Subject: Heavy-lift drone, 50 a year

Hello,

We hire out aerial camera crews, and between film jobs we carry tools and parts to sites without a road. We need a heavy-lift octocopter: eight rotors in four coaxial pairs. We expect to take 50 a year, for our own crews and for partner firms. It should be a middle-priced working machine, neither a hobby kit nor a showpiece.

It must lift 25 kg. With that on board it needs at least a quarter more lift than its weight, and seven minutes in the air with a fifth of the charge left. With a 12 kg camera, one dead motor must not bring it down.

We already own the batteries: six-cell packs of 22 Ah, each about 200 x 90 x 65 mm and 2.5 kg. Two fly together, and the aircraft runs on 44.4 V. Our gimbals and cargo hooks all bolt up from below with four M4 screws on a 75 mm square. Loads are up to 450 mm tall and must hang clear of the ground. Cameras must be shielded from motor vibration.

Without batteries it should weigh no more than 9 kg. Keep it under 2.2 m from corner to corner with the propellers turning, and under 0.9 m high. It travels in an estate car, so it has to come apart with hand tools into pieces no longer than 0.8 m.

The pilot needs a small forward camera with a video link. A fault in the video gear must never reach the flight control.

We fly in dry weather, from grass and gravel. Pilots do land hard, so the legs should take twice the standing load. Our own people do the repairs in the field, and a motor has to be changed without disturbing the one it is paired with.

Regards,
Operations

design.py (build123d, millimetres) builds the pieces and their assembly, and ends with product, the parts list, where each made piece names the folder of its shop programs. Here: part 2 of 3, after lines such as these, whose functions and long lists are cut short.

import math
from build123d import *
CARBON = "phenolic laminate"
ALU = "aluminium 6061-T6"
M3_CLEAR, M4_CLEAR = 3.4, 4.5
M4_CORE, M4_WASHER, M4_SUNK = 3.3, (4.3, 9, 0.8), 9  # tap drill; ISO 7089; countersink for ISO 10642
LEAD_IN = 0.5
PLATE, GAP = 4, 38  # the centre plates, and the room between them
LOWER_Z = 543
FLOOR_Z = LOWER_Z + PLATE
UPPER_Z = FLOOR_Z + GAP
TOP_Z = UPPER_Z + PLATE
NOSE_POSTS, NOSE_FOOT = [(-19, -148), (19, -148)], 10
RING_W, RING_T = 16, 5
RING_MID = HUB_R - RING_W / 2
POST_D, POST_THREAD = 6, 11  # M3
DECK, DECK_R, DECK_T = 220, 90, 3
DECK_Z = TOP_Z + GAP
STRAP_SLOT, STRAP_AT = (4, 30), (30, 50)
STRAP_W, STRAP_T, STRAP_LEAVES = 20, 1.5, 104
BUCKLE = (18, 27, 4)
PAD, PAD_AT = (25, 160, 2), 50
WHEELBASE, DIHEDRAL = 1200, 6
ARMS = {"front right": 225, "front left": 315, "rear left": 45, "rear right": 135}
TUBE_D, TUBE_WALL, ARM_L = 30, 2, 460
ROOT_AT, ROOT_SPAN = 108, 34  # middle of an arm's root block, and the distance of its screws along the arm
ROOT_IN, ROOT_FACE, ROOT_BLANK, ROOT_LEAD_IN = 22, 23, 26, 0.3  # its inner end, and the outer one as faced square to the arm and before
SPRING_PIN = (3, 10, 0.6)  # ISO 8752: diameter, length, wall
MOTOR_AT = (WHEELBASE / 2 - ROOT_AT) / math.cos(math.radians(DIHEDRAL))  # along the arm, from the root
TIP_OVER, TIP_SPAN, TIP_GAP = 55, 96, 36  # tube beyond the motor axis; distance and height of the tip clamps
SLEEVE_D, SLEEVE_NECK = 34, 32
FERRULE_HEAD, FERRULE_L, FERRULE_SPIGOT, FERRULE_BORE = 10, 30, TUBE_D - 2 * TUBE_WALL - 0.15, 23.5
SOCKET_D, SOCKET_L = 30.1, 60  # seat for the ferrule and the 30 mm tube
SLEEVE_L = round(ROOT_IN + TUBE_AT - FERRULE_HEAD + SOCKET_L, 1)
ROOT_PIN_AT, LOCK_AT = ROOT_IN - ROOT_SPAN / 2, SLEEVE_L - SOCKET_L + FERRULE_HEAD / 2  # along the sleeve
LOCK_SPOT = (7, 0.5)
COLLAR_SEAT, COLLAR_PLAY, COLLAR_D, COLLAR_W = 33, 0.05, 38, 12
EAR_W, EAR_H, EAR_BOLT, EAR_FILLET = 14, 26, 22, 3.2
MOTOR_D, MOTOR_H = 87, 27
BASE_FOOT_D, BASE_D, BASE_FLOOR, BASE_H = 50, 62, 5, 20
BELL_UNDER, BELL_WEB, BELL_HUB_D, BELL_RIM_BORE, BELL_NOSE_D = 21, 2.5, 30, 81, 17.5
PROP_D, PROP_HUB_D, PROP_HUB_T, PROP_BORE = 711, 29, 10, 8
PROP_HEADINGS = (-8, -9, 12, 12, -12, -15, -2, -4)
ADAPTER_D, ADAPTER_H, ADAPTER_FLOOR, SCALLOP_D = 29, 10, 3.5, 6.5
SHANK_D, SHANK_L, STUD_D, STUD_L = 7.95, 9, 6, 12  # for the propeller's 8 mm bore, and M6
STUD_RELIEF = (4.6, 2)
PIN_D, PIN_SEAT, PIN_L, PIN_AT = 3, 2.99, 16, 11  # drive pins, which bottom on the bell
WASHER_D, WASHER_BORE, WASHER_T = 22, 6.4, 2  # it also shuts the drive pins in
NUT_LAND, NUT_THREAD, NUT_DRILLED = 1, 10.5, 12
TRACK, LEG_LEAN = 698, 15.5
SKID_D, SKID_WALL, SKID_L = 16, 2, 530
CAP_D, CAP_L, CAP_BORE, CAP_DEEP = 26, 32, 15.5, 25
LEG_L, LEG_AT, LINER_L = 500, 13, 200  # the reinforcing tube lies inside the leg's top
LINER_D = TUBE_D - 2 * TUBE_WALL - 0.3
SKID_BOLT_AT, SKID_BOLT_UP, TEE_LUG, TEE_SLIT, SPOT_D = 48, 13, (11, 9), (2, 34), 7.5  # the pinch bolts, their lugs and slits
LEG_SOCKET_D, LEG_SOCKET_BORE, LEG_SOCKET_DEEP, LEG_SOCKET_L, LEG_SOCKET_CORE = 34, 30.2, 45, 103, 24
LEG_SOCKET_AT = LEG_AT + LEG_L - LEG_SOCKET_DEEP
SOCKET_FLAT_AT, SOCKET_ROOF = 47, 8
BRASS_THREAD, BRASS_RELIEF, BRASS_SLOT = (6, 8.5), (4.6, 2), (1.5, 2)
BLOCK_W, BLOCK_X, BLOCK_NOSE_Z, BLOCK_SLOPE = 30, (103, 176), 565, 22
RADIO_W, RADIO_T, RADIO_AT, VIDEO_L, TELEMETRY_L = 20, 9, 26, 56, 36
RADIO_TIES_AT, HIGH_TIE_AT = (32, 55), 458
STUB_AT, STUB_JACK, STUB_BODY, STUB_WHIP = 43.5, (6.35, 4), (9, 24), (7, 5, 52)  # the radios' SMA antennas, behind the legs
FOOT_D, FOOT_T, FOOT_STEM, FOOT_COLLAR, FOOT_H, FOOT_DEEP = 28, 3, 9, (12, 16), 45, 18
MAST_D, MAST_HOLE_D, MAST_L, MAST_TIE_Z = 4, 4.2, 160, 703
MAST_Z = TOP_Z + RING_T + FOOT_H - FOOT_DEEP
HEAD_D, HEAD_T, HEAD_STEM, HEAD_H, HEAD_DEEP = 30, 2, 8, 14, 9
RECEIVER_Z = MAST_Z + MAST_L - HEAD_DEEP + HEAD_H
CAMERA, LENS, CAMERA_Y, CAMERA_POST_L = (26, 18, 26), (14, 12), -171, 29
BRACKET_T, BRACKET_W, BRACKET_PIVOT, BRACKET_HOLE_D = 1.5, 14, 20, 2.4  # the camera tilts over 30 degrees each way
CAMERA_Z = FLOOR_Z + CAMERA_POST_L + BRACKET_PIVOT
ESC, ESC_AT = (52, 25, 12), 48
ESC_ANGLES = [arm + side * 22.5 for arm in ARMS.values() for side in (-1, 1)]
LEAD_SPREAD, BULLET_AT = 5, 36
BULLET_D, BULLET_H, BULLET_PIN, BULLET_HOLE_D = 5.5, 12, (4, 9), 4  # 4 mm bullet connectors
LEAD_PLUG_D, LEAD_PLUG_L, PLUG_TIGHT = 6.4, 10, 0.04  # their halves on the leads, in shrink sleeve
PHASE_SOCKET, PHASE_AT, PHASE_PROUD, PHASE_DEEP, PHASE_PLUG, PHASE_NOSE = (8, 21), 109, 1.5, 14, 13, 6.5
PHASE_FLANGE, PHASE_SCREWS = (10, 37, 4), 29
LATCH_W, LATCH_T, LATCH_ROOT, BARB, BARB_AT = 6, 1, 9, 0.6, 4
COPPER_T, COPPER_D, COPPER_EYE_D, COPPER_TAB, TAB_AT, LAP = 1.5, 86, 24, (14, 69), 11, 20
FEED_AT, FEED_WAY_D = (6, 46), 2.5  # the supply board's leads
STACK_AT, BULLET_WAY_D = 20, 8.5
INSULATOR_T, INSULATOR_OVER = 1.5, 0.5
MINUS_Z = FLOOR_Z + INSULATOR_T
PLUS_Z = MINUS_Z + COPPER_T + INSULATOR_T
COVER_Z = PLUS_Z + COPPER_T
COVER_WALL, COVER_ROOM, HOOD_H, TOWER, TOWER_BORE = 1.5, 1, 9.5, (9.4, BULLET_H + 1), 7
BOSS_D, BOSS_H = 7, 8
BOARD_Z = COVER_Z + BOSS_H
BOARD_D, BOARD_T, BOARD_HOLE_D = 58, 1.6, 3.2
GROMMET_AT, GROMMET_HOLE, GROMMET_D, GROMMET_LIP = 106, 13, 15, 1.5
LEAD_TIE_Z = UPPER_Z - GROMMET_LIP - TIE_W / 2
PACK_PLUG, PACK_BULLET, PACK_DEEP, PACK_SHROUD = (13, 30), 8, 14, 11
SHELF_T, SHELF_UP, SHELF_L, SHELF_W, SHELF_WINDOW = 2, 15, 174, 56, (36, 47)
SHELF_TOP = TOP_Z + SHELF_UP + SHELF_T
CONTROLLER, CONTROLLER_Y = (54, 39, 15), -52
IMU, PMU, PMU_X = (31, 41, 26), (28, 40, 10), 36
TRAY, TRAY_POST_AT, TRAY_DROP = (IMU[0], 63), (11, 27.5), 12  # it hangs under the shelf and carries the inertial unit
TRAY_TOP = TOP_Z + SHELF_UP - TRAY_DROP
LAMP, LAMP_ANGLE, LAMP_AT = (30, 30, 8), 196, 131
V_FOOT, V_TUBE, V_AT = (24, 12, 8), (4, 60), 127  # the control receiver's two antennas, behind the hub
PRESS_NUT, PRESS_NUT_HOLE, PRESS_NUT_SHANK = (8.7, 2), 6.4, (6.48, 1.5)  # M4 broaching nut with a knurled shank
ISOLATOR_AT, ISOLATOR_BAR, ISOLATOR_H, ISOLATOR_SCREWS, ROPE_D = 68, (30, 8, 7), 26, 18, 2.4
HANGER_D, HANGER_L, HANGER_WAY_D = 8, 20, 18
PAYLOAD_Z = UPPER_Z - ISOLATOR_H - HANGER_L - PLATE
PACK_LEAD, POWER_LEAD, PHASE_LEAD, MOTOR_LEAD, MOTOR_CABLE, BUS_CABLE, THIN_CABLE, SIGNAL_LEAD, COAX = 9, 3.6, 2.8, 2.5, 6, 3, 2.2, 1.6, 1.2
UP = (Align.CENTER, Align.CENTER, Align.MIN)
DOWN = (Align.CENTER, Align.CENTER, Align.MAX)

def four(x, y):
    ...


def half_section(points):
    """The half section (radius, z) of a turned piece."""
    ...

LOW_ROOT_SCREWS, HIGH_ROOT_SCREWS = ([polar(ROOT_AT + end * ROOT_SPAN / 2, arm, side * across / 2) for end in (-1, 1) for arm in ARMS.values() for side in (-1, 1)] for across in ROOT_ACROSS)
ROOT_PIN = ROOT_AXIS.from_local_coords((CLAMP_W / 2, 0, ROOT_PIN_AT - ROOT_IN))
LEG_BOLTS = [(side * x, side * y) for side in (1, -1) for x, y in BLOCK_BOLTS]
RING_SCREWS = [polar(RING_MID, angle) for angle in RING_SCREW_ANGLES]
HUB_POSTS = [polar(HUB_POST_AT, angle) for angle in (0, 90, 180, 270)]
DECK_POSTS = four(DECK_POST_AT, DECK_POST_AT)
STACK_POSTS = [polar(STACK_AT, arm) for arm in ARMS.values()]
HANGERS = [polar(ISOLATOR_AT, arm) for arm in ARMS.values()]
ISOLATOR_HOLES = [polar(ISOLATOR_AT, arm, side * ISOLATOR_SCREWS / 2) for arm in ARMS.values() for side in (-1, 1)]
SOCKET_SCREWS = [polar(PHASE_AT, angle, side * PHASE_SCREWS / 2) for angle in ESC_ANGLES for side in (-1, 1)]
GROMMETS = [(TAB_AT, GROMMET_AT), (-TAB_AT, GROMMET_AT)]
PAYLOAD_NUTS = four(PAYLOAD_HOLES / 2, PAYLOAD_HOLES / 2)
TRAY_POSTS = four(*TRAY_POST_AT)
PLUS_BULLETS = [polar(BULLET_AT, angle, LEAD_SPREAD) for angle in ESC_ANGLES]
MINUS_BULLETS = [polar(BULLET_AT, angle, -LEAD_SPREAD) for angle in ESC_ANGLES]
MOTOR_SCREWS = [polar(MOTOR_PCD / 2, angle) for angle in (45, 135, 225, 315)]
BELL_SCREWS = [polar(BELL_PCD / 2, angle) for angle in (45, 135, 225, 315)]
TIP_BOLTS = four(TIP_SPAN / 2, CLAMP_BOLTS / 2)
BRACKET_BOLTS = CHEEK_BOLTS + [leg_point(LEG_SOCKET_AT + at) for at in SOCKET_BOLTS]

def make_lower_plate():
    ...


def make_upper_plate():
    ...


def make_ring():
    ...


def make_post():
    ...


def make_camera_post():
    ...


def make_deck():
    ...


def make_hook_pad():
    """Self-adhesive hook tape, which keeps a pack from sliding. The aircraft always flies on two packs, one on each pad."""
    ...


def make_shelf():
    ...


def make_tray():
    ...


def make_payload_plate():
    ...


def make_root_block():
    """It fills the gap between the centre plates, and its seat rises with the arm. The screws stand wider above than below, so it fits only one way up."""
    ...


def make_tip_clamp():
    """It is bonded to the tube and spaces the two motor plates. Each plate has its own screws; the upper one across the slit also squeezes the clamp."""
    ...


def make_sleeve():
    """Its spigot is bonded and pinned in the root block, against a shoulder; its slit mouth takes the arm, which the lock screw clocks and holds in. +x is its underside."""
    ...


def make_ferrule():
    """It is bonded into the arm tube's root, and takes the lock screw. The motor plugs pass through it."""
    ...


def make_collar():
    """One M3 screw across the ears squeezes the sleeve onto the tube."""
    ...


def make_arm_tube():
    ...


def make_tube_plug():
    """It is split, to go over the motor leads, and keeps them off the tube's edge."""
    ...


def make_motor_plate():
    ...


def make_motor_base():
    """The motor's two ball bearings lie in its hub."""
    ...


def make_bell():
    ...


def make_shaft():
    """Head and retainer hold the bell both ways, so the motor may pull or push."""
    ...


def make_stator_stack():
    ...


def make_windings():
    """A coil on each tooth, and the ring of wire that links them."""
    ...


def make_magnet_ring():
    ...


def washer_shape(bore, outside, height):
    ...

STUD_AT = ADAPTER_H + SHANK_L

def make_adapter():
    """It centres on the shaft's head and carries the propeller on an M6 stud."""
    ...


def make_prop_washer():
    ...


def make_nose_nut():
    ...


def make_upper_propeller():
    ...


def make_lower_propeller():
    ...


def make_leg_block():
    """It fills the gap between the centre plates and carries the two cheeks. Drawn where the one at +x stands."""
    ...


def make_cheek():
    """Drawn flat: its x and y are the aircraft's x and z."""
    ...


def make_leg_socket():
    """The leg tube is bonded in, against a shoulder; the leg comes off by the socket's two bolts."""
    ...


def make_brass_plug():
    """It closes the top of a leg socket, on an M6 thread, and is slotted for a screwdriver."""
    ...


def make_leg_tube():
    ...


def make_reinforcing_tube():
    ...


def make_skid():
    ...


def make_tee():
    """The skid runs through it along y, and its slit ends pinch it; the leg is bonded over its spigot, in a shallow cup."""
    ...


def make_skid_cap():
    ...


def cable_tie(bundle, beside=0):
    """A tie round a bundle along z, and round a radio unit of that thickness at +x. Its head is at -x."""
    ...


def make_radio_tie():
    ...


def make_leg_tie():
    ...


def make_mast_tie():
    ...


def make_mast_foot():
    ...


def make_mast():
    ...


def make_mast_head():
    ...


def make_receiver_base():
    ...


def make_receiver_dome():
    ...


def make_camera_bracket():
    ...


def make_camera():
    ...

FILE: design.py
# ---------------------------------------------------------------- power and avionics

def copper_plate(tab_at, own, ways):
    """Its own connectors stand in holes, and are soldered there."""
    with BuildPart() as plate:
        with BuildSketch() as outline:
            Circle(COPPER_D / 2)
            with Locations((tab_at, 0)):
                Rectangle(*COPPER_TAB, align=(Align.CENTER, Align.MIN))  # the pack lead is soldered along its end
            fillet(outline.vertices().filter_by_position(Axis.Y, 1, COPPER_D), 2)
            Circle(COPPER_EYE_D / 2, mode=Mode.SUBTRACT)
            with Locations(*STACK_POSTS):
                Circle(M3_CLEAR / 2, mode=Mode.SUBTRACT)
            with Locations(*own):
                Circle(BULLET_HOLE_D / 2, mode=Mode.SUBTRACT)
            for way in ways:
                with Locations(way):
                    Circle(BULLET_WAY_D / 2, mode=Mode.SUBTRACT)
        extrude(amount=COPPER_T)
    return plate.part


def make_plus_plate():
    """The minus pins stand up through its large holes, in the cover's sleeves."""
    return copper_plate(TAB_AT, PLUS_BULLETS, MINUS_BULLETS)


def make_minus_plate():
    return copper_plate(-TAB_AT, MINUS_BULLETS, [])


def bus_outline(over):
    """Both copper plates and their tabs, with that margin."""
    with BuildSketch() as outline:
        Circle(COPPER_D / 2 + over)
        Rectangle(2 * (TAB_AT + over) + COPPER_TAB[0], COPPER_TAB[1] + over, align=(Align.CENTER, Align.MIN))
        fillet(outline.vertices().filter_by_position(Axis.Y, 1, COPPER_D), 2)
    return outline.sketch


def make_bus_floor():
    with BuildPart() as floor:
        extrude(bus_outline(INSULATOR_OVER), amount=INSULATOR_T)
        with Locations(*STACK_POSTS):
            Hole(M3_CLEAR / 2)
    return floor.part


def make_bus_separator():
    with BuildPart() as separator:
        Cylinder(COPPER_D / 2 + INSULATOR_OVER, INSULATOR_T, align=UP)
        Hole(COPPER_EYE_D / 2 - INSULATOR_OVER)
        with Locations(*MINUS_BULLETS):
            Hole(BULLET_WAY_D / 2)
        with Locations(*STACK_POSTS):
            Hole(M3_CLEAR / 2)
    return separator.part


def make_bus_cover():
    """It lies on the plus plate, at z = 0, and shuts both plates in: a skirt round them, a hood over the tabs, a shroud round each connector. The supply board stands on it."""
    skirt, hood_from, hood_w = COVER_Z - FLOOR_Z - 0.3, COPPER_D / 2 + COVER_ROOM, COPPER_TAB[0] + 2 * COVER_ROOM
    hood_l, lower = COPPER_TAB[1] + COVER_ROOM - hood_from, (Align.CENTER, Align.MIN)
    with BuildPart() as cover:
        with BuildSketch(Plane.XY.offset(-skirt)):
            add(bus_outline(COVER_ROOM + COVER_WALL))
        extrude(amount=skirt + COVER_WALL)
        with BuildSketch():
            with Locations((0, hood_from - COVER_WALL)):
                RectangleRounded(2 * (TAB_AT + COVER_WALL) + hood_w, hood_l + 2 * COVER_WALL, 2, align=lower)
        extrude(amount=HOOD_H + COVER_WALL)
        extrude(bus_outline(COVER_ROOM), amount=-skirt, mode=Mode.SUBTRACT)
        with BuildSketch():
            with Locations((0, hood_from)):
                RectangleRounded(2 * TAB_AT + hood_w, hood_l, 2, align=lower)
        extrude(amount=HOOD_H, mode=Mode.SUBTRACT)
        with Locations((0, hood_from, HOOD_H)):  # a wall between the two tabs
            Box(COVER_WALL, hood_l, HOOD_H + COVER_Z - MINUS_Z - 0.3, align=(*lower, Align.MAX))
        with BuildSketch(Plane.XZ.offset(-COPPER_TAB[1])):  # arches for the pack leads
            for x, z in ((TAB_AT, 0), (-TAB_AT, MINUS_Z - PLUS_Z)):
                with Locations((x, z + PACK_LEAD + 0.3)):
                    SlotOverall(3 * HOOD_H, PACK_LEAD + 0.6, rotation=90, align=(Align.MAX, Align.CENTER))
        extrude(amount=-2 * (COVER_ROOM + COVER_WALL), mode=Mode.SUBTRACT)
        with BuildSketch():
            with PolarLocations(BULLET_AT, len(ESC_ANGLES), ESC_ANGLES[0]):
                SlotCenterToCenter(2 * LEAD_SPREAD, TOWER[0], rotation=90)
        extrude(amount=TOWER[1])
        with Locations(*MINUS_BULLETS):
            Cylinder(BULLET_WAY_D / 2 - 0.25, PLUS_Z - MINUS_Z - 0.3, align=DOWN)
            Hole(BULLET_D / 2 + 0.25)
        with Locations(*[(x, y, COVER_WALL) for x, y in MINUS_BULLETS], *PLUS_BULLETS):
            Cylinder(TOWER_BORE / 2, TOWER[1], align=UP, mode=Mode.SUBTRACT)
        with Locations(*STACK_POSTS):
            Cylinder(BOSS_D / 2, BOSS_H, align=UP)
            Hole(M3_CLEAR / 2)
        with Locations(*[(side * FEED_AT[0], FEED_AT[1]) for side in (-1, 1)]):
            Hole(FEED_WAY_D / 2)
    return cover.part


def bullet_foot():
    """The half section of the spigot that is soldered into a copper plate."""
    r = BULLET_HOLE_D / 2 - 0.05
    return [(0, -COPPER_T), (r, -COPPER_T), (r, 0), (BULLET_D / 2, 0)]


def make_bullet_socket():
    """Plus is a socket and minus a pin, so a speed controller plugs in only one way round."""
    r, floor = BULLET_PIN[0] / 2, BULLET_H - BULLET_PIN[1]
    with BuildPart() as socket:
        revolve(half_section([*bullet_foot(), (BULLET_D / 2, BULLET_H), (r + 0.3, BULLET_H), (r, BULLET_H - 0.3), (r, floor), (0, floor)]))
    return socket.part


def make_bullet_pin():
    r, top = BULLET_PIN[0] / 2, BULLET_H + PLUS_Z - MINUS_Z
    with BuildPart() as pin:
        revolve(half_section([*bullet_foot(), (BULLET_D / 2, top - BULLET_PIN[1]), (r, top - BULLET_PIN[1]), (r, top - LEAD_IN), (r - LEAD_IN, top), (0, top)]))
    return pin.part


def make_plus_lead_plug():
    with BuildPart() as plug:
        Cylinder(LEAD_PLUG_D / 2, LEAD_PLUG_L, align=UP)
        Cylinder((BULLET_PIN[0] + PLUG_TIGHT) / 2, BULLET_PIN[1] - 0.5, align=DOWN)
        chamfer(plug.edges().filter_by(GeomType.CIRCLE).sort_by(Axis.Z)[0], LEAD_IN)
    return plug.part


def make_minus_lead_plug():
    with BuildPart() as plug:
        with Locations((0, 0, -BULLET_PIN[1])):
            Cylinder(LEAD_PLUG_D / 2, BULLET_PIN[1] + LEAD_PLUG_L, align=UP)
            Cylinder((BULLET_PIN[0] - PLUG_TIGHT) / 2, BULLET_PIN[1] + 0.5, align=UP, mode=Mode.SUBTRACT)
    return plug.part


def make_supply_board():
    with BuildPart() as board:
        Cylinder(BOARD_D / 2, BOARD_T, align=UP)
        with Locations(*STACK_POSTS):
            Hole(BOARD_HOLE_D / 2)
    return board.part


def cased_unit(length, width, height, radius):
    with BuildPart() as unit:
        with BuildSketch():
            RectangleRounded(length, width, radius)
        extrude(amount=height)
        chamfer(unit.faces().sort_by(Axis.Z)[-1].edges(), 0.8)
    return unit.part


def make_speed_controller():
    with BuildPart() as esc:
        add(cased_unit(*ESC, 2))
        with Locations((-3, 0, ESC[2])), GridLocations(0, 4, 1, 5):  # cooling fins
            Box(ESC[0] - 18, 2, 2.5, align=DOWN, mode=Mode.SUBTRACT)
    return esc.part


def make_controller():
    with BuildPart() as controller:
        add(cased_unit(*CONTROLLER, 4))
        with Locations((0, 0, CONTROLLER[2])):
            Box(CONTROLLER[0] - 14, CONTROLLER[1] - 12, 0.5, align=DOWN, mode=Mode.SUBTRACT)
    return controller.part


def make_inertial_unit():
    return cased_unit(*IMU, 4)


def make_power_module():
    return cased_unit(*PMU, 3)


def make_lamp():
    return cased_unit(*LAMP, 4)


def make_video_transmitter():
    return cased_unit(VIDEO_L, RADIO_W, RADIO_T, 2)


def make_telemetry_radio():
    return cased_unit(TELEMETRY_L, RADIO_W, RADIO_T, 2)


def make_stub_antenna():
    """A right-angle antenna on its radio's SMA jack, which leaves the case along z."""
    root, tip, length = STUB_WHIP
    with BuildPart() as antenna:
        Cylinder(STUB_JACK[0] / 2, STUB_JACK[1], align=UP)
        with Locations((0, 0, STUB_JACK[1])):
            Cylinder(STUB_BODY[0] / 2, STUB_BODY[1] - STUB_JACK[1], align=UP)
        with Locations((0, 0, STUB_BODY[1] - root / 2 - 1.5)):
            Cone(root / 2, tip / 2, length, rotation=(0, 90, 0), align=UP)
        fillet(antenna.faces().sort_by(Axis.X)[-1].edges(), tip / 3)
    return antenna.part


def make_v_antenna():
    """Two sleeve dipoles in tubes, square to each other and clear of the carbon."""
    with BuildPart() as antenna:
        add(cased_unit(*V_FOOT, 2))
        with Locations((0, 0, V_FOOT[2] / 2)), PolarLocations(0, 2, 45, 180):
            Cylinder(V_TUBE[0] / 2, V_TUBE[1], rotation=(0, 90, 0), align=UP)
    return antenna.part


def make_phase_socket():
    """Three poles in a row; the cut corner keys the plug. Its flange is screwed under the plate, whose top is z = 0, and takes the plug's push."""
    side, catch = PHASE_SOCKET[0] / 2, BARB_AT - PHASE_DEEP
    with BuildPart() as socket:
        with BuildSketch(Plane.XY.offset(-PLATE)):
            RectangleRounded(*PHASE_FLANGE[:2], 3)
            with GridLocations(0, PHASE_SCREWS, 1, 2):
                Circle(3 / 2, mode=Mode.SUBTRACT)  # M3 inserts
        extrude(amount=-PHASE_FLANGE[2])
        with BuildSketch(Plane.XY.offset(PHASE_PROUD)):
            RectangleRounded(*PHASE_SOCKET, 2.5)
        extrude(amount=-PHASE_PROUD - PHASE_DEEP)
        extrude(plug_nose(-PHASE_DEEP), amount=PHASE_NOSE + 0.5, mode=Mode.SUBTRACT)
        extrude(half_section([(side, catch - 3 * BARB), (side + BARB, catch), (side, catch)]), amount=LATCH_W / 2, both=True)
    return socket.part


def plug_nose(z, play=0):
    x, y = (PHASE_SOCKET[0] - play) / 2 - 1.5, (PHASE_SOCKET[1] - play) / 2 - 1.5
    with BuildSketch(Plane.XY.offset(z)) as nose:
        Polygon((-x, -y), (x, -y), (x, y - 2), (x - 2, y), (-x, y), align=None)
    return nose.sketch


def make_phase_plug():
    """Its latch hooks over the socket's barb; a press on the latch's tail frees it."""
    side, hook = PHASE_SOCKET[0] / 2, BARB_AT + 0.05
    inner = side + BARB + 0.4
    with BuildPart() as plug:
        with BuildSketch():
            RectangleRounded(*PHASE_SOCKET, 2.5)
        extrude(amount=-PHASE_PLUG)
        extrude(plug_nose(0, 0.1), amount=PHASE_NOSE)
        extrude(half_section([(side, 1.5 - LATCH_ROOT), (side, -LATCH_ROOT), (inner, -LATCH_ROOT), (inner, -PHASE_PLUG), (inner + LATCH_T, -PHASE_PLUG), (inner + LATCH_T, hook + 1.6),
                              (inner, hook + 1.6), (side + 0.05, hook), (inner, hook), (inner, 1.5 - LATCH_ROOT)]), amount=LATCH_W / 2, both=True)
    return plug.part


def pack_plug(mouth):
    d, length = PACK_PLUG
    with BuildPart() as plug:
        revolve(half_section([(0, 0), (d / 2 - 1, 0), (d / 2, 10), (d / 2, length - 0.5), (d / 2 - 0.5, length), (mouth / 2, length), (mouth / 2, length - PACK_DEEP), (0, length - PACK_DEEP)]))
    return plug.part


def make_plus_plug():
    """A socket: it takes only a pack's plus lead, which ends in a pin."""
    return pack_plug(PACK_BULLET)


def make_minus_plug():
    """A shrouded pin: it takes only a pack's minus lead, which ends in a socket."""
    with BuildPart() as plug:
        add(pack_plug(PACK_SHROUD))
        with Locations((0, 0, PACK_PLUG[1] - PACK_DEEP)):
            Cylinder(PACK_BULLET / 2, PACK_DEEP - 2, align=UP)
    return plug.part


def make_grommet():
    """The plate lies in its groove, from z = 0."""
    r, lip, bore = GROMMET_D / 2, GROMMET_LIP, PACK_LEAD / 2
    with BuildPart() as grommet:
        revolve(half_section([(bore, -lip), (r - 1, -lip), (r, 0), (GROMMET_HOLE / 2, 0), (GROMMET_HOLE / 2, PLATE), (r, PLATE), (r - 1, PLATE + lip), (bore, PLATE + lip)]))
    return grommet.part


def make_lead_tie():
    """Drawn tight under a grommet, it takes a pull on the pack lead off the solder joint."""
    return cable_tie(PACK_LEAD)


def make_isolator():
    """Two bars joined by four loops of wire rope; the upper bar's top lies on z = 0."""
    bar = ISOLATOR_BAR[2]
    with BuildPart() as isolator:
        with Locations((0, 0, 0), (0, 0, bar - ISOLATOR_H)):
            Box(*ISOLATOR_BAR, align=DOWN)
        with Locations(*[(x, 0, -ISOLATOR_H / 2) for x in (-12.4, -4.5, 4.5, 12.4)]):
            Torus((ISOLATOR_H - bar) / 2, ROPE_D / 2, rotation=(0, 90, 0))
        with Locations((-ISOLATOR_SCREWS / 2, 0), (ISOLATOR_SCREWS / 2, 0)):
            Cylinder(3 / 2, bar, align=DOWN, mode=Mode.SUBTRACT)
        with Locations((0, 0, -ISOLATOR_H)):
            Cylinder(4 / 2, bar, align=UP, mode=Mode.SUBTRACT)
    return isolator.part


# The open straps, from where each leaves the deck: x outward, y, z from the deck's underside, and the way that its width lies
STRAP_TAILS = {
    "front right": [(126, 0, -4, (0, 1, -0.2)), (152, 0, -16, (0, 1, -0.4)), (174, 0, -42, (0.4, 1, 0)), (185, 0, -75, (1, 0.8, 0)), (188, 0, -110, (1, 0.3, 0)), (188, 0, -145, (1, 0, 0)), (189, 0, -182, (1, 0, 0))],
    "rear right": [(128, 0, -8, (0, 1, 0)), (150, 0, -32, (0, 1, 0)), (157, 0, -68, (0, 1, 0)), (149, 0, -108, (0.1, 1, 0)), (141, 0, -148, (0.4, 1, 0)), (138, 0, -185, (0.6, 1, 0)), (127, 0, -222, (0.8, 1, 0.3)), (106, 0, -254, (1, 0.6, 0.6))],
    "rear left": [(126, 0, -8, (0, 1, 0)), (145, 0, -32, (0, 1, 0)), (147, 0, -68, (0.2, 1, 0)), (138, 0, -105, (1, 0.8, 0)), (130, 0, -142, (1, 0.2, 0)), (133, 0, -174, (1, 0, 0))],
    "front left": [(124, -2, -3, (0, 1, 0.3)), (142, -17, -9, (0.4, 0.4, 0.8)), (141, -43, -16, (0.2, 0, 1)), (116, -69, -19, (0, 0, 1)), (75, -85, -20, (0, 0, 1)), (30, -92, -20, (0, 0, 1)), (-28, -92, -20, (0, 0, 1))]}


def strap(tail):
    """A hook-and-loop strap: its buckle lies on the deck; it goes down through a slot, along the deck's underside and out at the side."""
    slot, t = STRAP_AT[0], STRAP_T
    line = Edge.make_spline([(STRAP_LEAVES, 0, -t / 2), *(row[:3] for row in tail)], [(1, 0, 0), Vector(tail[-1][:3]) - Vector(tail[-2][:3])])
    marks = [(0, Vector(0, 1, 0)), *((line.param_at_point(row[:3]), Vector(row[3]).normalized()) for row in tail[:-1]), (1, Vector(tail[-1][3]).normalized())]
    corners, stations = [], [k / 24 for k in range(25)]
    for at in stations:
        (a, u), (b, v) = next(pair for pair in zip(marks, marks[1:]) if at <= pair[1][0])
        across, along = u + (v - u) * ((at - a) / (b - a)), line % at
        section = Plane(line @ at, across - along * across.dot(along), along)
        corners.append([section.from_local_coords(corner) for corner in four(STRAP_W / 2 * (0.55 if at == 1 else 1), t / 2)])
    rails = [Edge.make_spline(list(rail), parameters=stations) for rail in zip(*corners)]
    faces = [Face.make_surface_from_curves(rails[k - 1], rails[k]) for k in range(4)]
    with BuildPart() as band:
        add(Solid(Shell(faces + [Face(Wire.make_polygon(end)) for end in (corners[0], corners[-1])])).fix())
        with BuildSketch(Plane.XZ):
            Polygon((slot - 10, DECK_T), (slot - t / 2, DECK_T), (slot - t / 2, -t), (STRAP_LEAVES, -t), (STRAP_LEAVES, 0), (slot + t / 2, 0), (slot + t / 2, DECK_T + t), (slot - 10, DECK_T + t), align=None)
        extrude(amount=STRAP_W / 2, both=True)
        with BuildSketch(Plane.XY.offset(DECK_T)):
            with Locations((slot - 9 - BUCKLE[0] / 2, 0)):
                RectangleRounded(*BUCKLE[:2], 3)
                Rectangle(BUCKLE[0] - 8, STRAP_W + 1, mode=Mode.SUBTRACT)
        extrude(amount=BUCKLE[2])
    return band.part


# ---------------------------------------------------------------- standard parts

def make_cap_screw(d, length):
    """ISO 4762."""
    head, key = {2: (3.8, 1.5), 3: (5.5, 2.5), 4: (7, 3)}[d]
    with BuildPart() as screw:
        revolve(half_section([(0, -length), (d / 2, -length), (d / 2, 0), (head / 2, 0), (head / 2, 0.9 * d), (head / 2 - 0.1 * d, d), (0, d)]))
        with BuildSketch(Plane.XY.offset(d)):
            RegularPolygon(key / 2, 6, major_radius=False)
        extrude(amount=-0.55 * d, mode=Mode.SUBTRACT)
    return screw.part


def make_button_screw(d, length):
    """ISO 7380."""
    head, high, key = 1.9 * d, 0.55 * d, {3: 2, 4: 2.5, 5: 3}[d]
    with BuildPart() as screw:
        revolve(half_section([(0, -length), (d / 2, -length), (d / 2, 0), (head / 2, 0), (head / 2, 0.15 * high), (0.42 * head, 0.6 * high), (0.24 * head, high), (0, high)]))
        with BuildSketch(Plane.XY.offset(high)):
            RegularPolygon(key / 2, 6, major_radius=False)
        extrude(amount=-0.6 * high, mode=Mode.SUBTRACT)
    return screw.part


def make_countersunk_screw(d, length):
    """ISO 10642."""
    head, key = 2.24 * d, {4: 2.5}[d]
    with BuildPart() as screw:
        revolve(half_section([(0, -length), (d / 2, -length), (d / 2, (d - head) / 2), (head / 2, 0), (0, 0)]))
        with BuildSketch():
            RegularPolygon(key / 2, 6, major_radius=False)
        extrude(amount=-0.4 * d, mode=Mode.SUBTRACT)
    return screw.part


def make_nut(d, locking=True):
    """ISO 7040 with its nylon insert, or plain to ISO 4032."""
    flats, hexagon, high = {3: (5.5, 2.4, 4), 5: (8, 4.7, 6.2)}[d]
    with BuildPart() as nut:
        with BuildSketch():
            RegularPolygon(flats / 2, 6, major_radius=False)
        extrude(amount=hexagon)
        if locking:
            Cylinder(0.47 * flats, high, align=UP)
        Hole(d / 2)
    return nut.part


def make_press_nut():
    with BuildPart() as nut:
        Cylinder(PRESS_NUT[0] / 2, PRESS_NUT[1], align=UP)
        Cylinder(PRESS_NUT_SHANK[0] / 2, PRESS_NUT_SHANK[1], align=DOWN)
        Hole(4 / 2)  # M4
    return nut.part


def make_pin():
    with BuildPart() as pin:
        Cylinder(PIN_D / 2, PIN_L, align=UP)
        chamfer(pin.edges().filter_by(GeomType.CIRCLE), 0.3)
    return pin.part


def make_spring_pin():
    d, length, wall = SPRING_PIN
    with BuildPart() as pin:
        Cylinder(d / 2, length, align=DOWN)
        chamfer(pin.edges().filter_by(GeomType.CIRCLE), wall, wall / 2)
        Hole(d / 2 - wall)
        Box(0.6 * wall, d, length, align=(Align.CENTER, Align.MAX, Align.MAX), mode=Mode.SUBTRACT)
    return pin.part


def make_spacer(bore, outside, length):
    return washer_shape(bore, outside, length)


if __name__ == "__main__":
    FLIP, ALONG_X, ALONG_Y, FROM_FRONT = Rot(180, 0, 0), Rot(0, 90, 0), Rot(-90, 0, 0), Rot(90, 0, 0)
    SIDES = (1, -1)
    roots = [Rot(0, 0, angle) * Pos(ROOT_AT, 0, FLOOR_Z + GAP / 2) for angle in ARMS.values()]
    arms = [root * Rot(0, -DIHEDRAL, 0) for root in roots]
    tips = [arm * Pos(MOTOR_AT, 0, 0) for arm in arms]
    sleeves = [arm * Pos(-ROOT_IN, 0, 0) * ALONG_X for arm in arms]
    ferrules = [sleeve * Pos(0, 0, SLEEVE_L - SOCKET_L) for sleeve in sleeves]
    collars = [sleeve * Pos(0, 0, SLEEVE_L - COLLAR_W) * Rot(0, 0, 180) for sleeve in sleeves]
    mounts = [tip * Rot(turn, 0, 0) for tip in tips for turn in (0, 180)]  # upper, lower
    motors = [mount * Pos(0, 0, TIP_GAP / 2 + PLATE) for mount in mounts]
    rotors = [motor * Rot(0, 0, SIDES[k % 2] * (PROP_HEADINGS[k] - list(ARMS.values())[k // 2])) for k, motor in enumerate(motors)]
    adapters = [rotor * Pos(0, 0, MOTOR_H) for rotor in rotors]
    hubs = [adapter * Pos(0, 0, ADAPTER_H + PROP_HUB_T / 2) for adapter in adapters]
    brackets = [Rot(0, 0, 0), Rot(0, 0, 180)]
    legs = [bracket * Pos(TRACK / 2, 0, CAP_D / 2) * Rot(0, -LEG_LEAN, 0) for bracket in brackets]
    escs = [Rot(0, 0, angle) for angle in ESC_ANGLES]
    pack_plugs = [Pos(-5, 111, 636) * Rot(0, 4, 0), Pos(-13, 119, 621) * Rot(-16, -12, 0)]
    CHEEKS_OVER = BLOCK_W / 2 + PLATE

    def heads(places, z):
        return [Pos(x, y, z) for x, y in places]

    def under(places, z):
        return [Pos(x, y, z) * FLIP for x, y in places]

    def across(frames, places, y):
        """Places (x, z) on both legs for bolts from the front (y < 0) or their nuts behind (y > 0)."""
        return [frame * Pos(x, side * y, z) * Rot(90 if side * y < 0 else -90, 0, 0) for frame, side in zip(frames, SIDES) for x, z in places]

    def copies(piece, places):
        return [place * piece for place in places]

    ring_bolts = [(x, y) for x, y in LEG_BOLTS if x == -RING_MID]
    mast_bolts = [(x, y) for x, y in LEG_BOLTS if x == RING_MID]
    block_bolts = [(x, y) for x, y in LEG_BOLTS if abs(x) != RING_MID]
    skid_bolts = [leg * Pos(0, side * SKID_BOLT_AT, SKID_BOLT_UP) for leg in legs for side in SIDES]
    root_washers = under(LOW_ROOT_SCREWS, LOWER_Z) + heads(HIGH_ROOT_SCREWS[:8], TOP_Z)
    radio = Pos(TUBE_D / 2, 0, RADIO_AT) * ALONG_X
    stubs = [leg * Plane(((TUBE_D + RADIO_T) / 2, side * RADIO_W / 2, STUB_AT), (0, 0, 1), (0, side, 0)).location for leg, side in zip(legs, SIDES)]
    hub_post, stub_antenna, m3x10 = make_post(), make_stub_antenna(), make_button_screw(3, 10)

    assembly = Compound(children=[
        Pos(0, 0, LOWER_Z) * make_lower_plate(),  # Lower plate-1
        Pos(0, 0, UPPER_Z) * make_upper_plate(),  # Upper plate-1
        Pos(0, 0, TOP_Z) * make_ring(),  # Stiffening ring-1
        *copies(m3x10, under(RING_SCREWS, UPPER_Z)),  # Ring screw
        *copies(hub_post, heads(HUB_POSTS, FLOOR_Z) + heads(DECK_POSTS, TOP_Z)),  # Post
        *copies(m3x10, under(HUB_POSTS, LOWER_Z) + under(DECK_POSTS, UPPER_Z) + heads(DECK_POSTS, DECK_Z + DECK_T)),  # Post screw
        Pos(0, 0, DECK_Z) * make_deck(),  # Battery deck-1
        *copies(make_hook_pad(), heads([(-PAD_AT, 0), (PAD_AT, 0)], DECK_Z + DECK_T)),  # Hook pad
        Pos(0, -STRAP_AT[1], DECK_Z) * Rot(0, 0, 180) * strap(STRAP_TAILS["front right"]),  # Front right strap-1
        Pos(0, STRAP_AT[1], DECK_Z) * Rot(0, 0, 180) * strap(STRAP_TAILS["rear right"]),  # Rear right strap-1
        Pos(0, STRAP_AT[1], DECK_Z) * strap(STRAP_TAILS["rear left"]),  # Rear left strap-1
        Pos(0, -STRAP_AT[1], DECK_Z) * strap(STRAP_TAILS["front left"]),  # Front left strap-1
        *copies(make_root_block(), roots),  # Root block
        *copies(make_spacer(*M4_WASHER), root_washers),  # Root washer
        *copies(make_cap_screw(4, 12), [at * Pos(0, 0, M4_WASHER[2]) for at in root_washers]),  # Root screw
        *copies(make_cap_screw(4, 16), heads(HIGH_ROOT_SCREWS[8:], TOP_Z + RING_T)),  # Outer root bolt
        *copies(make_sleeve(), sleeves),  # Arm sleeve
        *copies(make_spring_pin(), [root * Pos(ROOT_PIN) * ALONG_Y for root in roots]),  # Root pin
        *copies(make_ferrule(), ferrules),  # Arm ferrule
        *copies(make_button_screw(3, 6), [sleeve * Pos(0, SLEEVE_D / 2 - LOCK_SPOT[1], LOCK_AT) * ALONG_Y for sleeve in sleeves]),  # Lock screw
        *copies(make_collar(), collars),  # Collar
        *copies(make_cap_screw(3, 14), [collar * Pos(EAR_BOLT, -EAR_W / 2, COLLAR_W / 2) * FROM_FRONT for collar in collars]),  # Collar screw
        *copies(make_arm_tube(), [ferrule * Pos(0, 0, FERRULE_HEAD) for ferrule in ferrules]),  # Arm tube
        *copies(make_tube_plug(), [ferrule * Pos(0, 0, FERRULE_HEAD + ARM_L) for ferrule in ferrules]),  # Tube plug
        *copies(make_tip_clamp(), [tip * Pos(side * TIP_SPAN / 2, 0, 0) for tip in tips for side in SIDES]),  # Tip clamp
        *copies(make_motor_plate(), [mount * Pos(0, 0, TIP_GAP / 2) for mount in mounts]),  # Motor plate
        *copies(make_cap_screw(3, 30), [tip * at for tip in tips for at in heads(TIP_BOLTS, TIP_GAP / 2 + PLATE)]),  # Tip bolt
        *copies(make_cap_screw(3, 10), [tip * at for tip in tips for at in under(TIP_BOLTS, -TIP_GAP / 2 - PLATE)]),  # Tip screw
        *copies(make_motor_base(), motors),  # Motor base
        *copies(make_cap_screw(4, 10), [motor * at for motor in motors for at in under(MOTOR_SCREWS, -PLATE)]),  # Motor screw
        *copies(make_stator_stack(), motors),  # Stator stack
        *copies(make_windings(), motors),  # Stator windings
        *copies(make_shaft(), rotors),  # Motor shaft
        *copies(make_bell(), rotors),  # Motor bell
        *copies(make_magnet_ring(), rotors),  # Magnet ring
        *copies(make_adapter(), adapters),  # Propeller adapter
        *copies(make_cap_screw(3, 8), [adapter * at for adapter in adapters for at in heads(BELL_SCREWS, ADAPTER_FLOOR)]),  # Adapter screw
        *copies(make_pin(), [adapter * Pos(side * PIN_AT, 0, 0) for adapter in adapters for side in SIDES]),  # Drive pin
        *copies(make_upper_propeller(), hubs[0::2]),  # Upper propeller
        *copies(make_lower_propeller(), [hub * FLIP for hub in hubs[1::2]]),  # Lower propeller
        *copies(make_prop_washer(), [hub * Pos(0, 0, PROP_HUB_T / 2) for hub in hubs]),  # Propeller washer
        *copies(make_nose_nut(), [hub * Pos(0, 0, PROP_HUB_T / 2 + WASHER_T) for hub in hubs]),  # Nose nut
        *copies(make_leg_block(), brackets),  # Leg block
        *copies(make_cheek(), [bracket * Pos(0, y, 0) * FROM_FRONT for bracket in brackets for y in (-BLOCK_W / 2, CHEEKS_OVER)]),  # Leg cheek
        *copies(make_button_screw(5, 45), across(brackets, BRACKET_BOLTS, -CHEEKS_OVER)),  # Cheek bolt
        *copies(make_nut(5), across(brackets, BRACKET_BOLTS, CHEEKS_OVER)),  # Cheek nut
        *copies(make_button_screw(4, 12), heads(block_bolts, TOP_Z) + under(LEG_BOLTS, LOWER_Z)),  # Block screw
        *copies(make_cap_screw(4, 16), heads(ring_bolts, TOP_Z + RING_T)),  # Ring bolt
        *copies(make_cap_screw(4, 20), heads(mast_bolts, TOP_Z + RING_T + FOOT_T)),  # Mast bolt

        *copies(make_leg_socket(), [leg * Pos(0, 0, LEG_SOCKET_AT) for leg in legs]),  # Leg socket
        *copies(make_brass_plug(), [leg * Pos(0, 0, LEG_SOCKET_AT + LEG_SOCKET_L) for leg in legs]),  # Socket plug
        *copies(make_leg_tube(), [leg * Pos(0, 0, LEG_AT) for leg in legs]),  # Leg tube
        *copies(make_reinforcing_tube(), [leg * Pos(0, 0, LEG_AT + LEG_L - LINER_L) for leg in legs]),  # Reinforcing tube
        *copies(make_tee(), legs),  # T-piece
        *copies(make_skid(), [leg * FROM_FRONT * Pos(0, 0, -SKID_L / 2) for leg in legs]),  # Skid
        *copies(make_button_screw(3, 16), [at * Pos(TEE_LUG[0] / 2, 0, 0) * ALONG_X for at in skid_bolts]),  # Skid bolt
        *copies(make_nut(3), [at * Pos(-TEE_LUG[0] / 2, 0, 0) * Rot(0, -90, 0) for at in skid_bolts]),  # Skid nut
        *copies(make_skid_cap(), [leg * Rot(side * 90, 0, 0) * Pos(0, 0, SKID_L / 2) for leg in legs for side in SIDES]),  # Skid cap
        legs[0] * radio * Pos(-TELEMETRY_L / 2, 0, 0) * make_telemetry_radio(),  # Telemetry radio-1
        legs[1] * radio * Pos(-VIDEO_L / 2, 0, 0) * make_video_transmitter(),  # Video transmitter-1
        stubs[0] * stub_antenna,  # Telemetry antenna-1
        stubs[1] * stub_antenna,  # Video antenna-1
        *copies(make_radio_tie(), [leg * Pos(0, 0, at) for leg in legs for at in RADIO_TIES_AT]),  # Radio tie
        *copies(make_leg_tie(), [leg * Pos(0, 0, HIGH_TIE_AT) * Rot(0, 0, side * 20) * Pos(-THIN_CABLE / 2, 0, 0) for leg, side in zip(legs, SIDES)]),  # Leg tie
        Pos(RING_MID, 0, TOP_Z + RING_T) * make_mast_foot(),  # Mast foot-1
        Pos(RING_MID, 0, MAST_Z) * make_mast(),  # Mast-1
        Pos(RING_MID, 0, RECEIVER_Z - HEAD_H) * make_mast_head(),  # Mast head-1
        Pos(RING_MID, 0, RECEIVER_Z) * make_receiver_base(),  # Receiver base-1
        Pos(RING_MID, 0, RECEIVER_Z) * make_receiver_dome(),  # Receiver dome-1
        Pos(RING_MID, -BUS_CABLE / 2, MAST_TIE_Z) * make_mast_tie(),  # Mast tie-1
        *copies(hub_post, heads(NOSE_POSTS, FLOOR_Z)),  # Nose post
        Pos(0, CAMERA_Y, FLOOR_Z) * make_camera_post(),  # Camera post-1
        *copies(make_cap_screw(3, 10), heads(NOSE_POSTS, TOP_Z)),  # Nose screw
        *copies(make_spacer(3.2, POST_D, NOSE_FOOT), under([*NOSE_POSTS, (0, CAMERA_Y)], LOWER_Z)),  # Nose foot
        *copies(make_cap_screw(3, 20), under([*NOSE_POSTS, (0, CAMERA_Y)], LOWER_Z - NOSE_FOOT)),  # Nose foot screw
        Pos(0, CAMERA_Y, FLOOR_Z + CAMERA_POST_L) * make_camera_bracket(),  # Camera bracket-1
        Pos(0, CAMERA_Y, FLOOR_Z + CAMERA_POST_L + BRACKET_T) * make_button_screw(3, 8),  # Bracket screw-1
        Pos(0, CAMERA_Y, CAMERA_Z) * make_camera(),  # Camera-1
        *copies(make_cap_screw(2, 6), [Pos(side * (CAMERA[0] / 2 + BRACKET_T), CAMERA_Y, CAMERA_Z) * Rot(0, side * 90, 0) for side in SIDES]),  # Camera screw
        Pos(0, 0, FLOOR_Z) * make_bus_floor(),  # Bus floor-1
        Pos(0, 0, MINUS_Z) * make_minus_plate(),  # Minus plate-1
        Pos(0, 0, MINUS_Z + COPPER_T) * make_bus_separator(),  # Bus separator-1
        Pos(0, 0, PLUS_Z) * make_plus_plate(),  # Plus plate-1
        Pos(0, 0, COVER_Z) * make_bus_cover(),  # Bus cover-1
        *copies(make_bullet_socket(), heads(PLUS_BULLETS, COVER_Z)),  # Bullet socket
        *copies(make_bullet_pin(), heads(MINUS_BULLETS, MINUS_Z + COPPER_T)),  # Bullet pin
        *copies(make_plus_lead_plug(), heads(PLUS_BULLETS, COVER_Z + BULLET_H)),  # Plus lead plug
        *copies(make_minus_lead_plug(), heads(MINUS_BULLETS, COVER_Z + BULLET_H)),  # Minus lead plug
        Pos(0, 0, BOARD_Z) * make_supply_board(),  # Supply board-1
        *copies(make_cap_screw(3, 25), heads(STACK_POSTS, BOARD_Z + BOARD_T)),  # Nylon screw
        *copies(make_nut(3, False), under(STACK_POSTS, LOWER_Z) + under(STACK_POSTS, LOWER_Z - 2.4)),  # Nylon nut
        *copies(make_grommet(), heads(GROMMETS, UPPER_Z)),  # Grommet
        *copies(make_lead_tie(), [at * Rot(0, 0, -90) for at in heads(GROMMETS, LEAD_TIE_Z)]),  # Lead tie
        pack_plugs[0] * make_plus_plug(),  # Plus plug-1
        pack_plugs[1] * make_minus_plug(),  # Minus plug-1
        *copies(make_speed_controller(), [esc * Pos(ESC_AT + ESC[0] / 2, 0, TOP_Z) for esc in escs]),  # Speed controller
        *copies(make_phase_socket(), [esc * Pos(PHASE_AT, 0, TOP_Z) for esc in escs]),  # Motor socket
        *copies(make_button_screw(3, 8), heads(SOCKET_SCREWS, TOP_Z)),  # Socket screw
        *copies(make_phase_plug(), [esc * Pos(PHASE_AT, 0, TOP_Z - PHASE_DEEP) for esc in escs]),  # Motor plug
        *copies(make_spacer(3.2, 6, SHELF_UP), heads(HUB_POSTS, TOP_Z)),  # Shelf spacer
        Pos(0, 0, TOP_Z + SHELF_UP) * make_shelf(),  # Avionics shelf-1
        *copies(make_button_screw(3, 30), heads(HUB_POSTS, SHELF_TOP)),  # Shelf screw
        Pos(0, CONTROLLER_Y, SHELF_TOP) * make_controller(),  # Flight controller-1
        *copies(make_spacer(3, POST_D, TRAY_DROP), heads(TRAY_POSTS, TRAY_TOP)),  # Tray post
        Pos(0, 0, TRAY_TOP - SHELF_T) * make_tray(),  # Tray-1
        *copies(make_button_screw(3, 6), heads(TRAY_POSTS, SHELF_TOP) + under(TRAY_POSTS, TRAY_TOP - SHELF_T)),  # Tray screw
        Pos(0, 0, TRAY_TOP) * make_inertial_unit(),  # Inertial unit-1
        Pos(PMU_X, 0, SHELF_TOP) * make_power_module(),  # Power module-1
        Rot(0, 0, LAMP_ANGLE) * Pos(LAMP_AT, 0, TOP_Z + RING_T) * make_lamp(),  # Status lamp-1
        Pos(0, V_AT, TOP_Z + RING_T) * make_v_antenna(),  # Control antenna-1
        *copies(make_isolator(), [Rot(0, 0, angle) * Pos(ISOLATOR_AT, 0, UPPER_Z) * Rot(0, 0, 90) for angle in ARMS.values()]),  # Isolator
        *copies(m3x10, heads(ISOLATOR_HOLES, TOP_Z)),  # Isolator screw
        *copies(make_spacer(4.3, HANGER_D, HANGER_L), heads(HANGERS, PAYLOAD_Z + PLATE)),  # Payload hanger
        Pos(0, 0, PAYLOAD_Z) * make_payload_plate(),  # Payload plate-1
        *copies(make_press_nut(), heads(PAYLOAD_NUTS, PAYLOAD_Z + PLATE)),  # Payload nut
        *copies(make_countersunk_screw(4, 30), under(HANGERS, PAYLOAD_Z)),  # Payload screw
    ])

    # ------------------------------------------------------------ what the pieces are

    CARBON_LOOK, BLACK, BRIGHT = "#1c1c1e plastic", "black anodised", "aluminium"
    MOTOR = "brushless outrunner motor 8108, 100 KV, 36 slots, 42 poles, balanced, 50.4 V, 20 A, 26 A for 3 minutes"
    VIDEO, TELEMETRY = "video transmitter 5.8 GHz, 12 V 4 W, with its antenna", "telemetry radio 2.4 GHz, CAN, 5 V, with its antenna"
    RECEIVER = "satellite receiver with compass, CAN, 5 V"
    STRAP = {"bought": "hook-and-loop battery strap 20 mm with buckle", "material": "fabric", "finish": "#17181b fabric", "grams": 11}

    def made(folder, material, finish, *threads):
        return {"folder": folder, "material": material, "finish": finish, **({"threads": list(threads)} if threads else {})}

    def thread(d, start, end, male=False):
        return {"male": male, "d": d, "pitch": {2: 0.4, 3: 0.5, 4: 0.7, 6: 1}[d], "from": list(start), "to": list(end)}

    def dark(size):
        return {"bought": size, "finish": "blackened steel"}

    def stainless(size):
        return {"bought": size, "finish": "stainless steel"}

    def unit(name, material, finish, grams, *threads):
        return {"bought": name, "material": material, "finish": finish, "grams": grams, **({"threads": list(threads)} if threads else {})}

    def tie(size):
        return {**unit(f"cable tie {size}, nylon, 180 N", "PA6", "black plastic", 0.7), "flexible": True}

    def tube(outside, wall, length, finish):
        return unit(f"roll-wrapped carbon tube {outside:g} x {wall}, cut to {length}", "carbon fibre", finish, round(math.pi * (outside - wall) * wall * length * 1.55e-3))

    pieces = {
        "Lower plate": made("lower_plate", CARBON, CARBON_LOOK),
        "Upper plate": made("upper_plate", CARBON, CARBON_LOOK),
        "Battery deck": made("deck", CARBON, "#3a3b3e plastic"),
        "Avionics shelf": made("shelf", CARBON, CARBON_LOOK),
        "Tray": made("tray", CARBON, CARBON_LOOK),
        "Payload plate": made("payload_plate", CARBON, CARBON_LOOK),
        "Motor plate": made("motor_plate", CARBON, CARBON_LOOK),
        "Leg cheek": made("cheek", ALU, "dark grey anodised"),
        "Stiffening ring": made("ring", ALU, BLACK),
        "Post": made("post", ALU, BLACK),
        "Nose post": made("post", ALU, BRIGHT),
        "Camera post": made("camera_post", ALU, BRIGHT),
        "Root block": made("root_block", ALU, BLACK),
        "Tip clamp": made("tip_clamp", ALU, BLACK),
        "Arm sleeve": made("sleeve", ALU, BLACK),
        "Arm ferrule": made("ferrule", ALU, BLACK),
        "Collar": made("collar", ALU, BLACK),
        "Propeller adapter": made("adapter", "aluminium 7075-T6", BLACK, thread(STUD_D, (0, 0, STUD_AT + STUD_L), (0, 0, STUD_AT + STUD_RELIEF[1]), True)),
        "Propeller washer": made("prop_washer", ALU, BLACK),
        "Nose nut": made("nose_nut", ALU, BLACK, thread(STUD_D, (0, 0, 0), (0, 0, NUT_THREAD))),
        "Leg block": made("leg_block", ALU, BLACK),
        "Leg socket": made("leg_socket", ALU, BLACK, thread(BRASS_THREAD[0], (0, 0, LEG_SOCKET_L), (0, 0, LEG_SOCKET_L - SOCKET_ROOF))),
        "Socket plug": made("brass_plug", "brass C360", "brass", thread(BRASS_THREAD[0], (0, 0, -BRASS_THREAD[1]), (0, 0, -BRASS_RELIEF[1]), True)),
        "T-piece": made("tee", "PA12", "black plastic"),
        "Mast foot": made("mast_foot", ALU, BLACK),
        "Mast head": made("mast_head", ALU, BRIGHT),
        "Camera bracket": made("camera_bracket", "aluminium 5052-H32", BLACK),
        "Plus plate": made("plus_plate", "copper", "copper"),
        "Minus plate": made("minus_plate", "copper", "copper"),
        "Bus floor": made("bus_floor", "phenolic laminate", "#6b3a1e plastic"),
        "Bus separator": made("bus_separator", "phenolic laminate", "#6b3a1e plastic"),
        "Bus cover": made("bus_cover", "PA12", "black plastic"),
        "Supply board": made("supply_board", "FR4", "green"),
        "Hook pad": made("hook_pad", "fabric", "#151515 fabric"),
        "Arm tube": tube(TUBE_D, TUBE_WALL, ARM_L, "#252527 plastic"),
        "Leg tube": tube(TUBE_D, TUBE_WALL, LEG_L, "#202326 plastic"),
        "Reinforcing tube": tube(LINER_D, TUBE_WALL, LINER_L, CARBON_LOOK),
        "Skid": tube(SKID_D, SKID_WALL, SKID_L, "#252527 plastic"),
        "Motor base": unit(MOTOR, "aluminium", BLACK, 59, *[thread(4, (x, y, 0), (x, y, BASE_FLOOR)) for x, y in MOTOR_SCREWS]),
        "Stator stack": unit(MOTOR, "laminated silicon steel", "steel", 58),
        "Stator windings": unit(MOTOR, "copper", "copper", 42),
        "Motor bell": unit(MOTOR, "aluminium", BLACK, 26, *[thread(3, (x, y, MOTOR_H), (x, y, BELL_UNDER)) for x, y in BELL_SCREWS]),
        "Magnet ring": unit(MOTOR, "steel ring with neodymium magnets", "#1e2126 paint", 50),
        "Motor shaft": unit(MOTOR, "stainless steel", "stainless steel", 16),
        "Root pin": {**unit("slotted spring pin ISO 8752 3 x 10, heavy duty, 6.32 kN", "spring steel", "oiled spring steel", 0.326), "flexible": True},
        "Drive pin": {"bought": "ISO2338 3x16"},
        "Upper propeller": unit("carbon propeller 28 x 9.2, anticlockwise", "carbon fibre", "#2b2b2d plastic", 85),
        "Lower propeller": unit("carbon propeller 28 x 9.2, clockwise", "carbon fibre", "#2b2b2d plastic", 85),
        "Tube plug": unit("split grommet plug for tube dia. 30 x 1-2.5", "TPE", "black rubber", 3.9),
        "Skid cap": unit("rubber end cap for tube dia. 16", "rubber", "#e8343c rubber", 12),
        "Speed controller": unit("brushless speed controller 75 A, 50.4 V, PWM input", "aluminium", "#e6e6e8 paint", 42),
        "Motor socket": unit("three-pole motor socket, 60 A, with screw flange", "PA6", "#d9a520 plastic", 5,
                             *[thread(3, (0, side * PHASE_SCREWS / 2, -PLATE), (0, side * PHASE_SCREWS / 2, -PLATE - PHASE_FLANGE[2])) for side in SIDES]),
        "Motor plug": unit("three-pole motor plug, 60 A, latching", "PA6", "black plastic", 4),
        "Bullet socket": unit("bullet connector 4 mm, 80 A, female, with solder spigot", "brass", "gold", 1.4),
        "Bullet pin": unit("bullet connector 4 mm, 80 A, male, with solder spigot", "brass", "gold", 1.6),
        "Plus lead plug": unit("bullet connector 4 mm, 80 A, male, in red shrink sleeve", "brass", "red plastic", 1.2),
        "Minus lead plug": unit("bullet connector 4 mm, 80 A, female, in black shrink sleeve", "brass", "black plastic", 1.2),
        "Plus plug": unit("anti-spark pack plug, 8 mm bullet, female, 250 A, red", "PA6", "#ee4b57 plastic", 12),
        "Minus plug": unit("pack plug, 8 mm bullet, male, 250 A, black", "PA6", "black plastic", 12),
        "Flight controller": unit("flight controller A2 with radio receiver, 8 PWM outputs, two CAN buses", "aluminium", "#dcdde0 paint", 56),
        "Inertial unit": unit("damped inertial unit with barometer, CAN", "aluminium", "#dcdde0 paint", 48),
        "Power module": unit("power module for 12 cells, up to 60 V in, 5 V 3 A out, CAN hub", "aluminium", "#dcdde0 paint", 24),
        "Status lamp": unit("status lamp module, CAN, 5 V", "PC", "white plastic", 13),
        "Mast": unit("receiver mast, pultruded carbon rod 4 x 160", "carbon fibre", CARBON_LOOK, 3),
        "Receiver base": unit(RECEIVER, "ABS", "black plastic", 25),
        "Receiver dome": unit(RECEIVER, "ABS", "white plastic", 10),
        "Camera": unit("pilot's video camera 26 mm, 12 V 1 W", "ABS", "black plastic", 15, *[thread(2, (side * CAMERA[0] / 2, 0, 0), (side * (CAMERA[0] / 2 - 5), 0, 0)) for side in SIDES]),
        "Video transmitter": unit(VIDEO, "aluminium", BRIGHT, 20), "Video antenna": unit(VIDEO, "TPE", "black rubber", 6),
        "Telemetry radio": unit(TELEMETRY, "ABS", "black plastic", 12), "Telemetry antenna": unit(TELEMETRY, "TPE", "black rubber", 6),
        "Control antenna": unit("V antenna 2.4 GHz, two sleeve dipoles on a foot", "ABS", "black plastic", 4),
        "Isolator": unit("wire-rope isolator 30 x 26, rope 2.4, 250 N", "stainless steel 304", "stainless steel", 15, thread(4, (0, 0, -ISOLATOR_H), (0, 0, ISOLATOR_BAR[2] - ISOLATOR_H)),
                         *[thread(3, (side * ISOLATOR_SCREWS / 2, 0, 0), (side * ISOLATOR_SCREWS / 2, 0, -ISOLATOR_BAR[2])) for side in SIDES]),
        "Front right strap": STRAP, "Rear right strap": STRAP, "Rear left strap": STRAP, "Front left strap": STRAP,
        "Radio tie": tie("3.6 x 200"), "Leg tie": tie("3.6 x 140"), "Mast tie": tie("3.6 x 100"), "Lead tie": tie("3.6 x 100"),
        "Grommet": unit("rubber grommet for a 9 mm lead, hole 13, panel 4", "rubber", "black rubber", 0.9),
        "Payload hanger": unit("aluminium round spacer M4 x 20, plain, outside 8", "aluminium", BRIGHT, 1.9),
        "Payload nut": unit("knurled broaching nut M4 for laminate, hole 6.4", "steel", "zinc steel", 0.9, thread(4, (0, 0, -PRESS_NUT_SHANK[1]), (0, 0, PRESS_NUT[1]))),
        "Nose foot": unit("aluminium round spacer M3 x 10, plain, outside 6", "aluminium", BRIGHT, 0.5),
        "Tray post": unit("aluminium round spacer M3 x 12, threaded through, outside 6", "aluminium", BRIGHT, 0.7, thread(3, (0, 0, 0), (0, 0, TRAY_DROP))),
        "Shelf spacer": unit("round spacer M3 x 15, bore 3.2, outside 6, nylon", "PA6", "black plastic", 0.3),
        "Nylon screw": unit("nylon socket screw M3 x 25", "PA6", "black plastic", 0.3, thread(3, (0, 0, 0), (0, 0, -25), True)),
        "Nylon nut": unit("nylon nut M3", "PA6", "black plastic", 0.1, thread(3, (0, 0, 0), (0, 0, 2.4))),
        "Ring screw": dark("ISO7380 M3x10"), "Post screw": dark("ISO7380 M3x10"), "Isolator screw": dark("ISO7380 M3x10"),
        "Root screw": stainless("ISO4762 M4x12"), "Root washer": stainless("ISO7089 M4"), "Outer root bolt": dark("ISO4762 M4x16"),
        "Collar screw": dark("ISO4762 M3x14"), "Lock screw": dark("ISO7380 M3x6"), "Tip bolt": dark("ISO4762 M3x30"), "Tip screw": dark("ISO4762 M3x10"),
        "Motor screw": stainless("ISO4762 M4x10"), "Adapter screw": stainless("ISO4762 M3x8"),
        "Cheek bolt": dark("ISO7380 M5x45"), "Cheek nut": dark("ISO7040 M5"),
        "Block screw": dark("ISO7380 M4x12"), "Ring bolt": dark("ISO4762 M4x16"), "Mast bolt": dark("ISO4762 M4x20"),
        "Skid bolt": dark("ISO7380 M3x16"), "Skid nut": dark("ISO10511 M3"), "Socket screw": dark("ISO7380 M3x8"),
        "Nose screw": stainless("ISO4762 M3x10"), "Nose foot screw": stainless("ISO4762 M3x20"),
        "Bracket screw": dark("ISO7380 M3x8"), "Camera screw": stainless("ISO4762 M2x6"),
        "Shelf screw": dark("ISO7380 M3x30"), "Tray screw": dark("ISO7380 M3x6"), "Payload screw": dark("ISO10642 M4x30"),
    }

    def one(piece, k=0):
        return f"{piece}-{k + 1}"

    def some(piece, count, lot=0):
        """The lot-th set of count copies."""
        return [one(piece, lot * count + k) for k in range(count)]

    def point(frame, *at):
        return [round(v, 3) for v in (frame * Pos(*at)).position]

    def direction(frame, *along):
        return [round(v, 5) for v in ((frame * Pos(*along)).position - frame.position).normalized()]

    # ------------------------------------------------------------ rotors and joins

    ROTORS = [f"{arm} {level} rotor" for arm in ARMS for level in ("upper", "lower")]
    propellers = [one(("Upper propeller", "Lower propeller")[k % 2], k // 2) for k in range(8)]
    straps = [one(f"{corner.capitalize()} strap") for corner in STRAP_TAILS]
    radios = [["Telemetry radio-1", "Telemetry antenna-1"], ["Video transmitter-1", "Video antenna-1"]]
    bodies = {"frame": ["Lower plate-1"]}
    for k, rotor in enumerate(ROTORS):
        bodies[rotor] = [*(one(piece, k) for piece in ("Motor shaft", "Motor bell", "Magnet ring", "Propeller adapter", "Propeller washer", "Nose nut")),
                         propellers[k], *some("Adapter screw", 4, k), *some("Drive pin", 2, k)]

    joins = []
    for k in range(8):
        joins += [[pin, one("Propeller adapter", k), "press"] for pin in some("Drive pin", 2, k)]
        joins += [[one("Tip clamp", k), one("Arm tube", k // 2), how] for how in ("clamp", "glue")]
        joins += [[one("Speed controller", k), "Upper plate-1", "glue"]]  # foam tape
        joins += [[one("Motor plug", k), one("Motor socket", k), "snap"]]
        joins += [[one("Bullet pin", k), "Minus plate-1", "solder"], [one("Bullet socket", k), "Plus plate-1", "solder"]]
        joins += [[one("Plus lead plug", k), one("Bullet socket", k), "press"], [one("Minus lead plug", k), one("Bullet pin", k), "press"]]  # they hold by their sprung contacts
    for k in range(4):
        joins += [[one("Arm sleeve", k), one("Root block", k), "glue"], [one("Root pin", k), one("Root block", k), "press"], [one("Arm ferrule", k), one("Arm tube", k), "glue"],
                  [one("Collar", k), one("Arm sleeve", k), "clamp"], [one("Arm sleeve", k), one("Arm tube", k), "clamp"], [one("Tube plug", k), one("Arm tube", k), "press"],
                  [one("Skid cap", k), one("Skid", k // 2), "press"], [one("Payload nut", k), "Payload plate-1", "press"],
                  [one("Radio tie", k), one("Leg tube", k // 2), "tie"], [one("Radio tie", k), radios[k // 2][0], "tie"]]
    for k in range(2):
        joins += [[one(fitting, k), one("Leg tube", k), "glue"] for fitting in ("Reinforcing tube", "Leg socket", "T-piece")]
        joins += [[one("T-piece", k), one("Skid", k), "clamp"], [one("Hook pad", k), "Battery deck-1", "glue"], [one("Leg tie", k), one("Leg tube", k), "tie"]]
    joins += [["Mast-1", "Mast foot-1", "glue"], ["Mast head-1", "Mast-1", "glue"], ["Mast tie-1", "Mast-1", "tie"]]
    joins += [[cased, seat, "glue"] for cased, seat in (("Receiver base-1", "Mast head-1"), ("Flight controller-1", "Avionics shelf-1"), ("Power module-1", "Avionics shelf-1"),
                                                        ("Inertial unit-1", "Tray-1"), ("Status lamp-1", "Stiffening ring-1"), ("Control antenna-1", "Stiffening ring-1"))]  # foam tape

    # ------------------------------------------------------------ order of assembly
    # Every screw in tapped metal takes threadlocker. The root screws are drawn to 2.5 N m (64 MPa under their washers), the cheek bolts to 5 N m.
    # Ferrule and tip clamps are bonded to an arm tube with epoxy in one fixture: the clamps lie on its table, and a screw in the ferrule holds that hole level.
    #   From then on the lock screw sets the arm's roll within 0.3 degrees, and a motor comes off with its own plate and four screws.
    # The legs are bonded with epoxy while the aircraft stands on a flat table, its skids against two parallel fences.
    # Seen from its nose nut every rotor turns anticlockwise, so starting tightens the right-hand thread; the drive pins carry the torque.

    HUB = Location()
    ABOVE, BELOW, FRONT, BEHIND = [0, 0, 1], [0, 0, -1], [0, -1, 0], [0, 1, 0]

    def put(names, source=None, travel=30):
        return {"put": [names] if isinstance(names, str) else names, **({"from": source, "travel": travel} if source else {})}

    def group(name, *steps):
        return {"group": name, "steps": list(steps)}

    def motor_steps(k):
        down = direction(motors[k], 0, 0, -1)
        return group(f"motor {k + 1}", put([one(part, k) for part in ("Motor base", "Stator stack", "Stator windings", "Motor shaft", "Motor bell", "Magnet ring")]),
                     put(one("Motor plate", k), down), put(some("Motor screw", 4, k), down))

    def low_root(piece, k):
        """The four under root block k."""
        return some(piece, 2, k) + some(piece, 2, k + 4)

    def root_steps(k):
        return group(f"root {k + 1}", put(one("Root block", k)), put(one("Arm sleeve", k), direction(arms[k], 1, 0, 0), 60), put(one("Root pin", k), direction(arms[k], 0, 1, 0)))
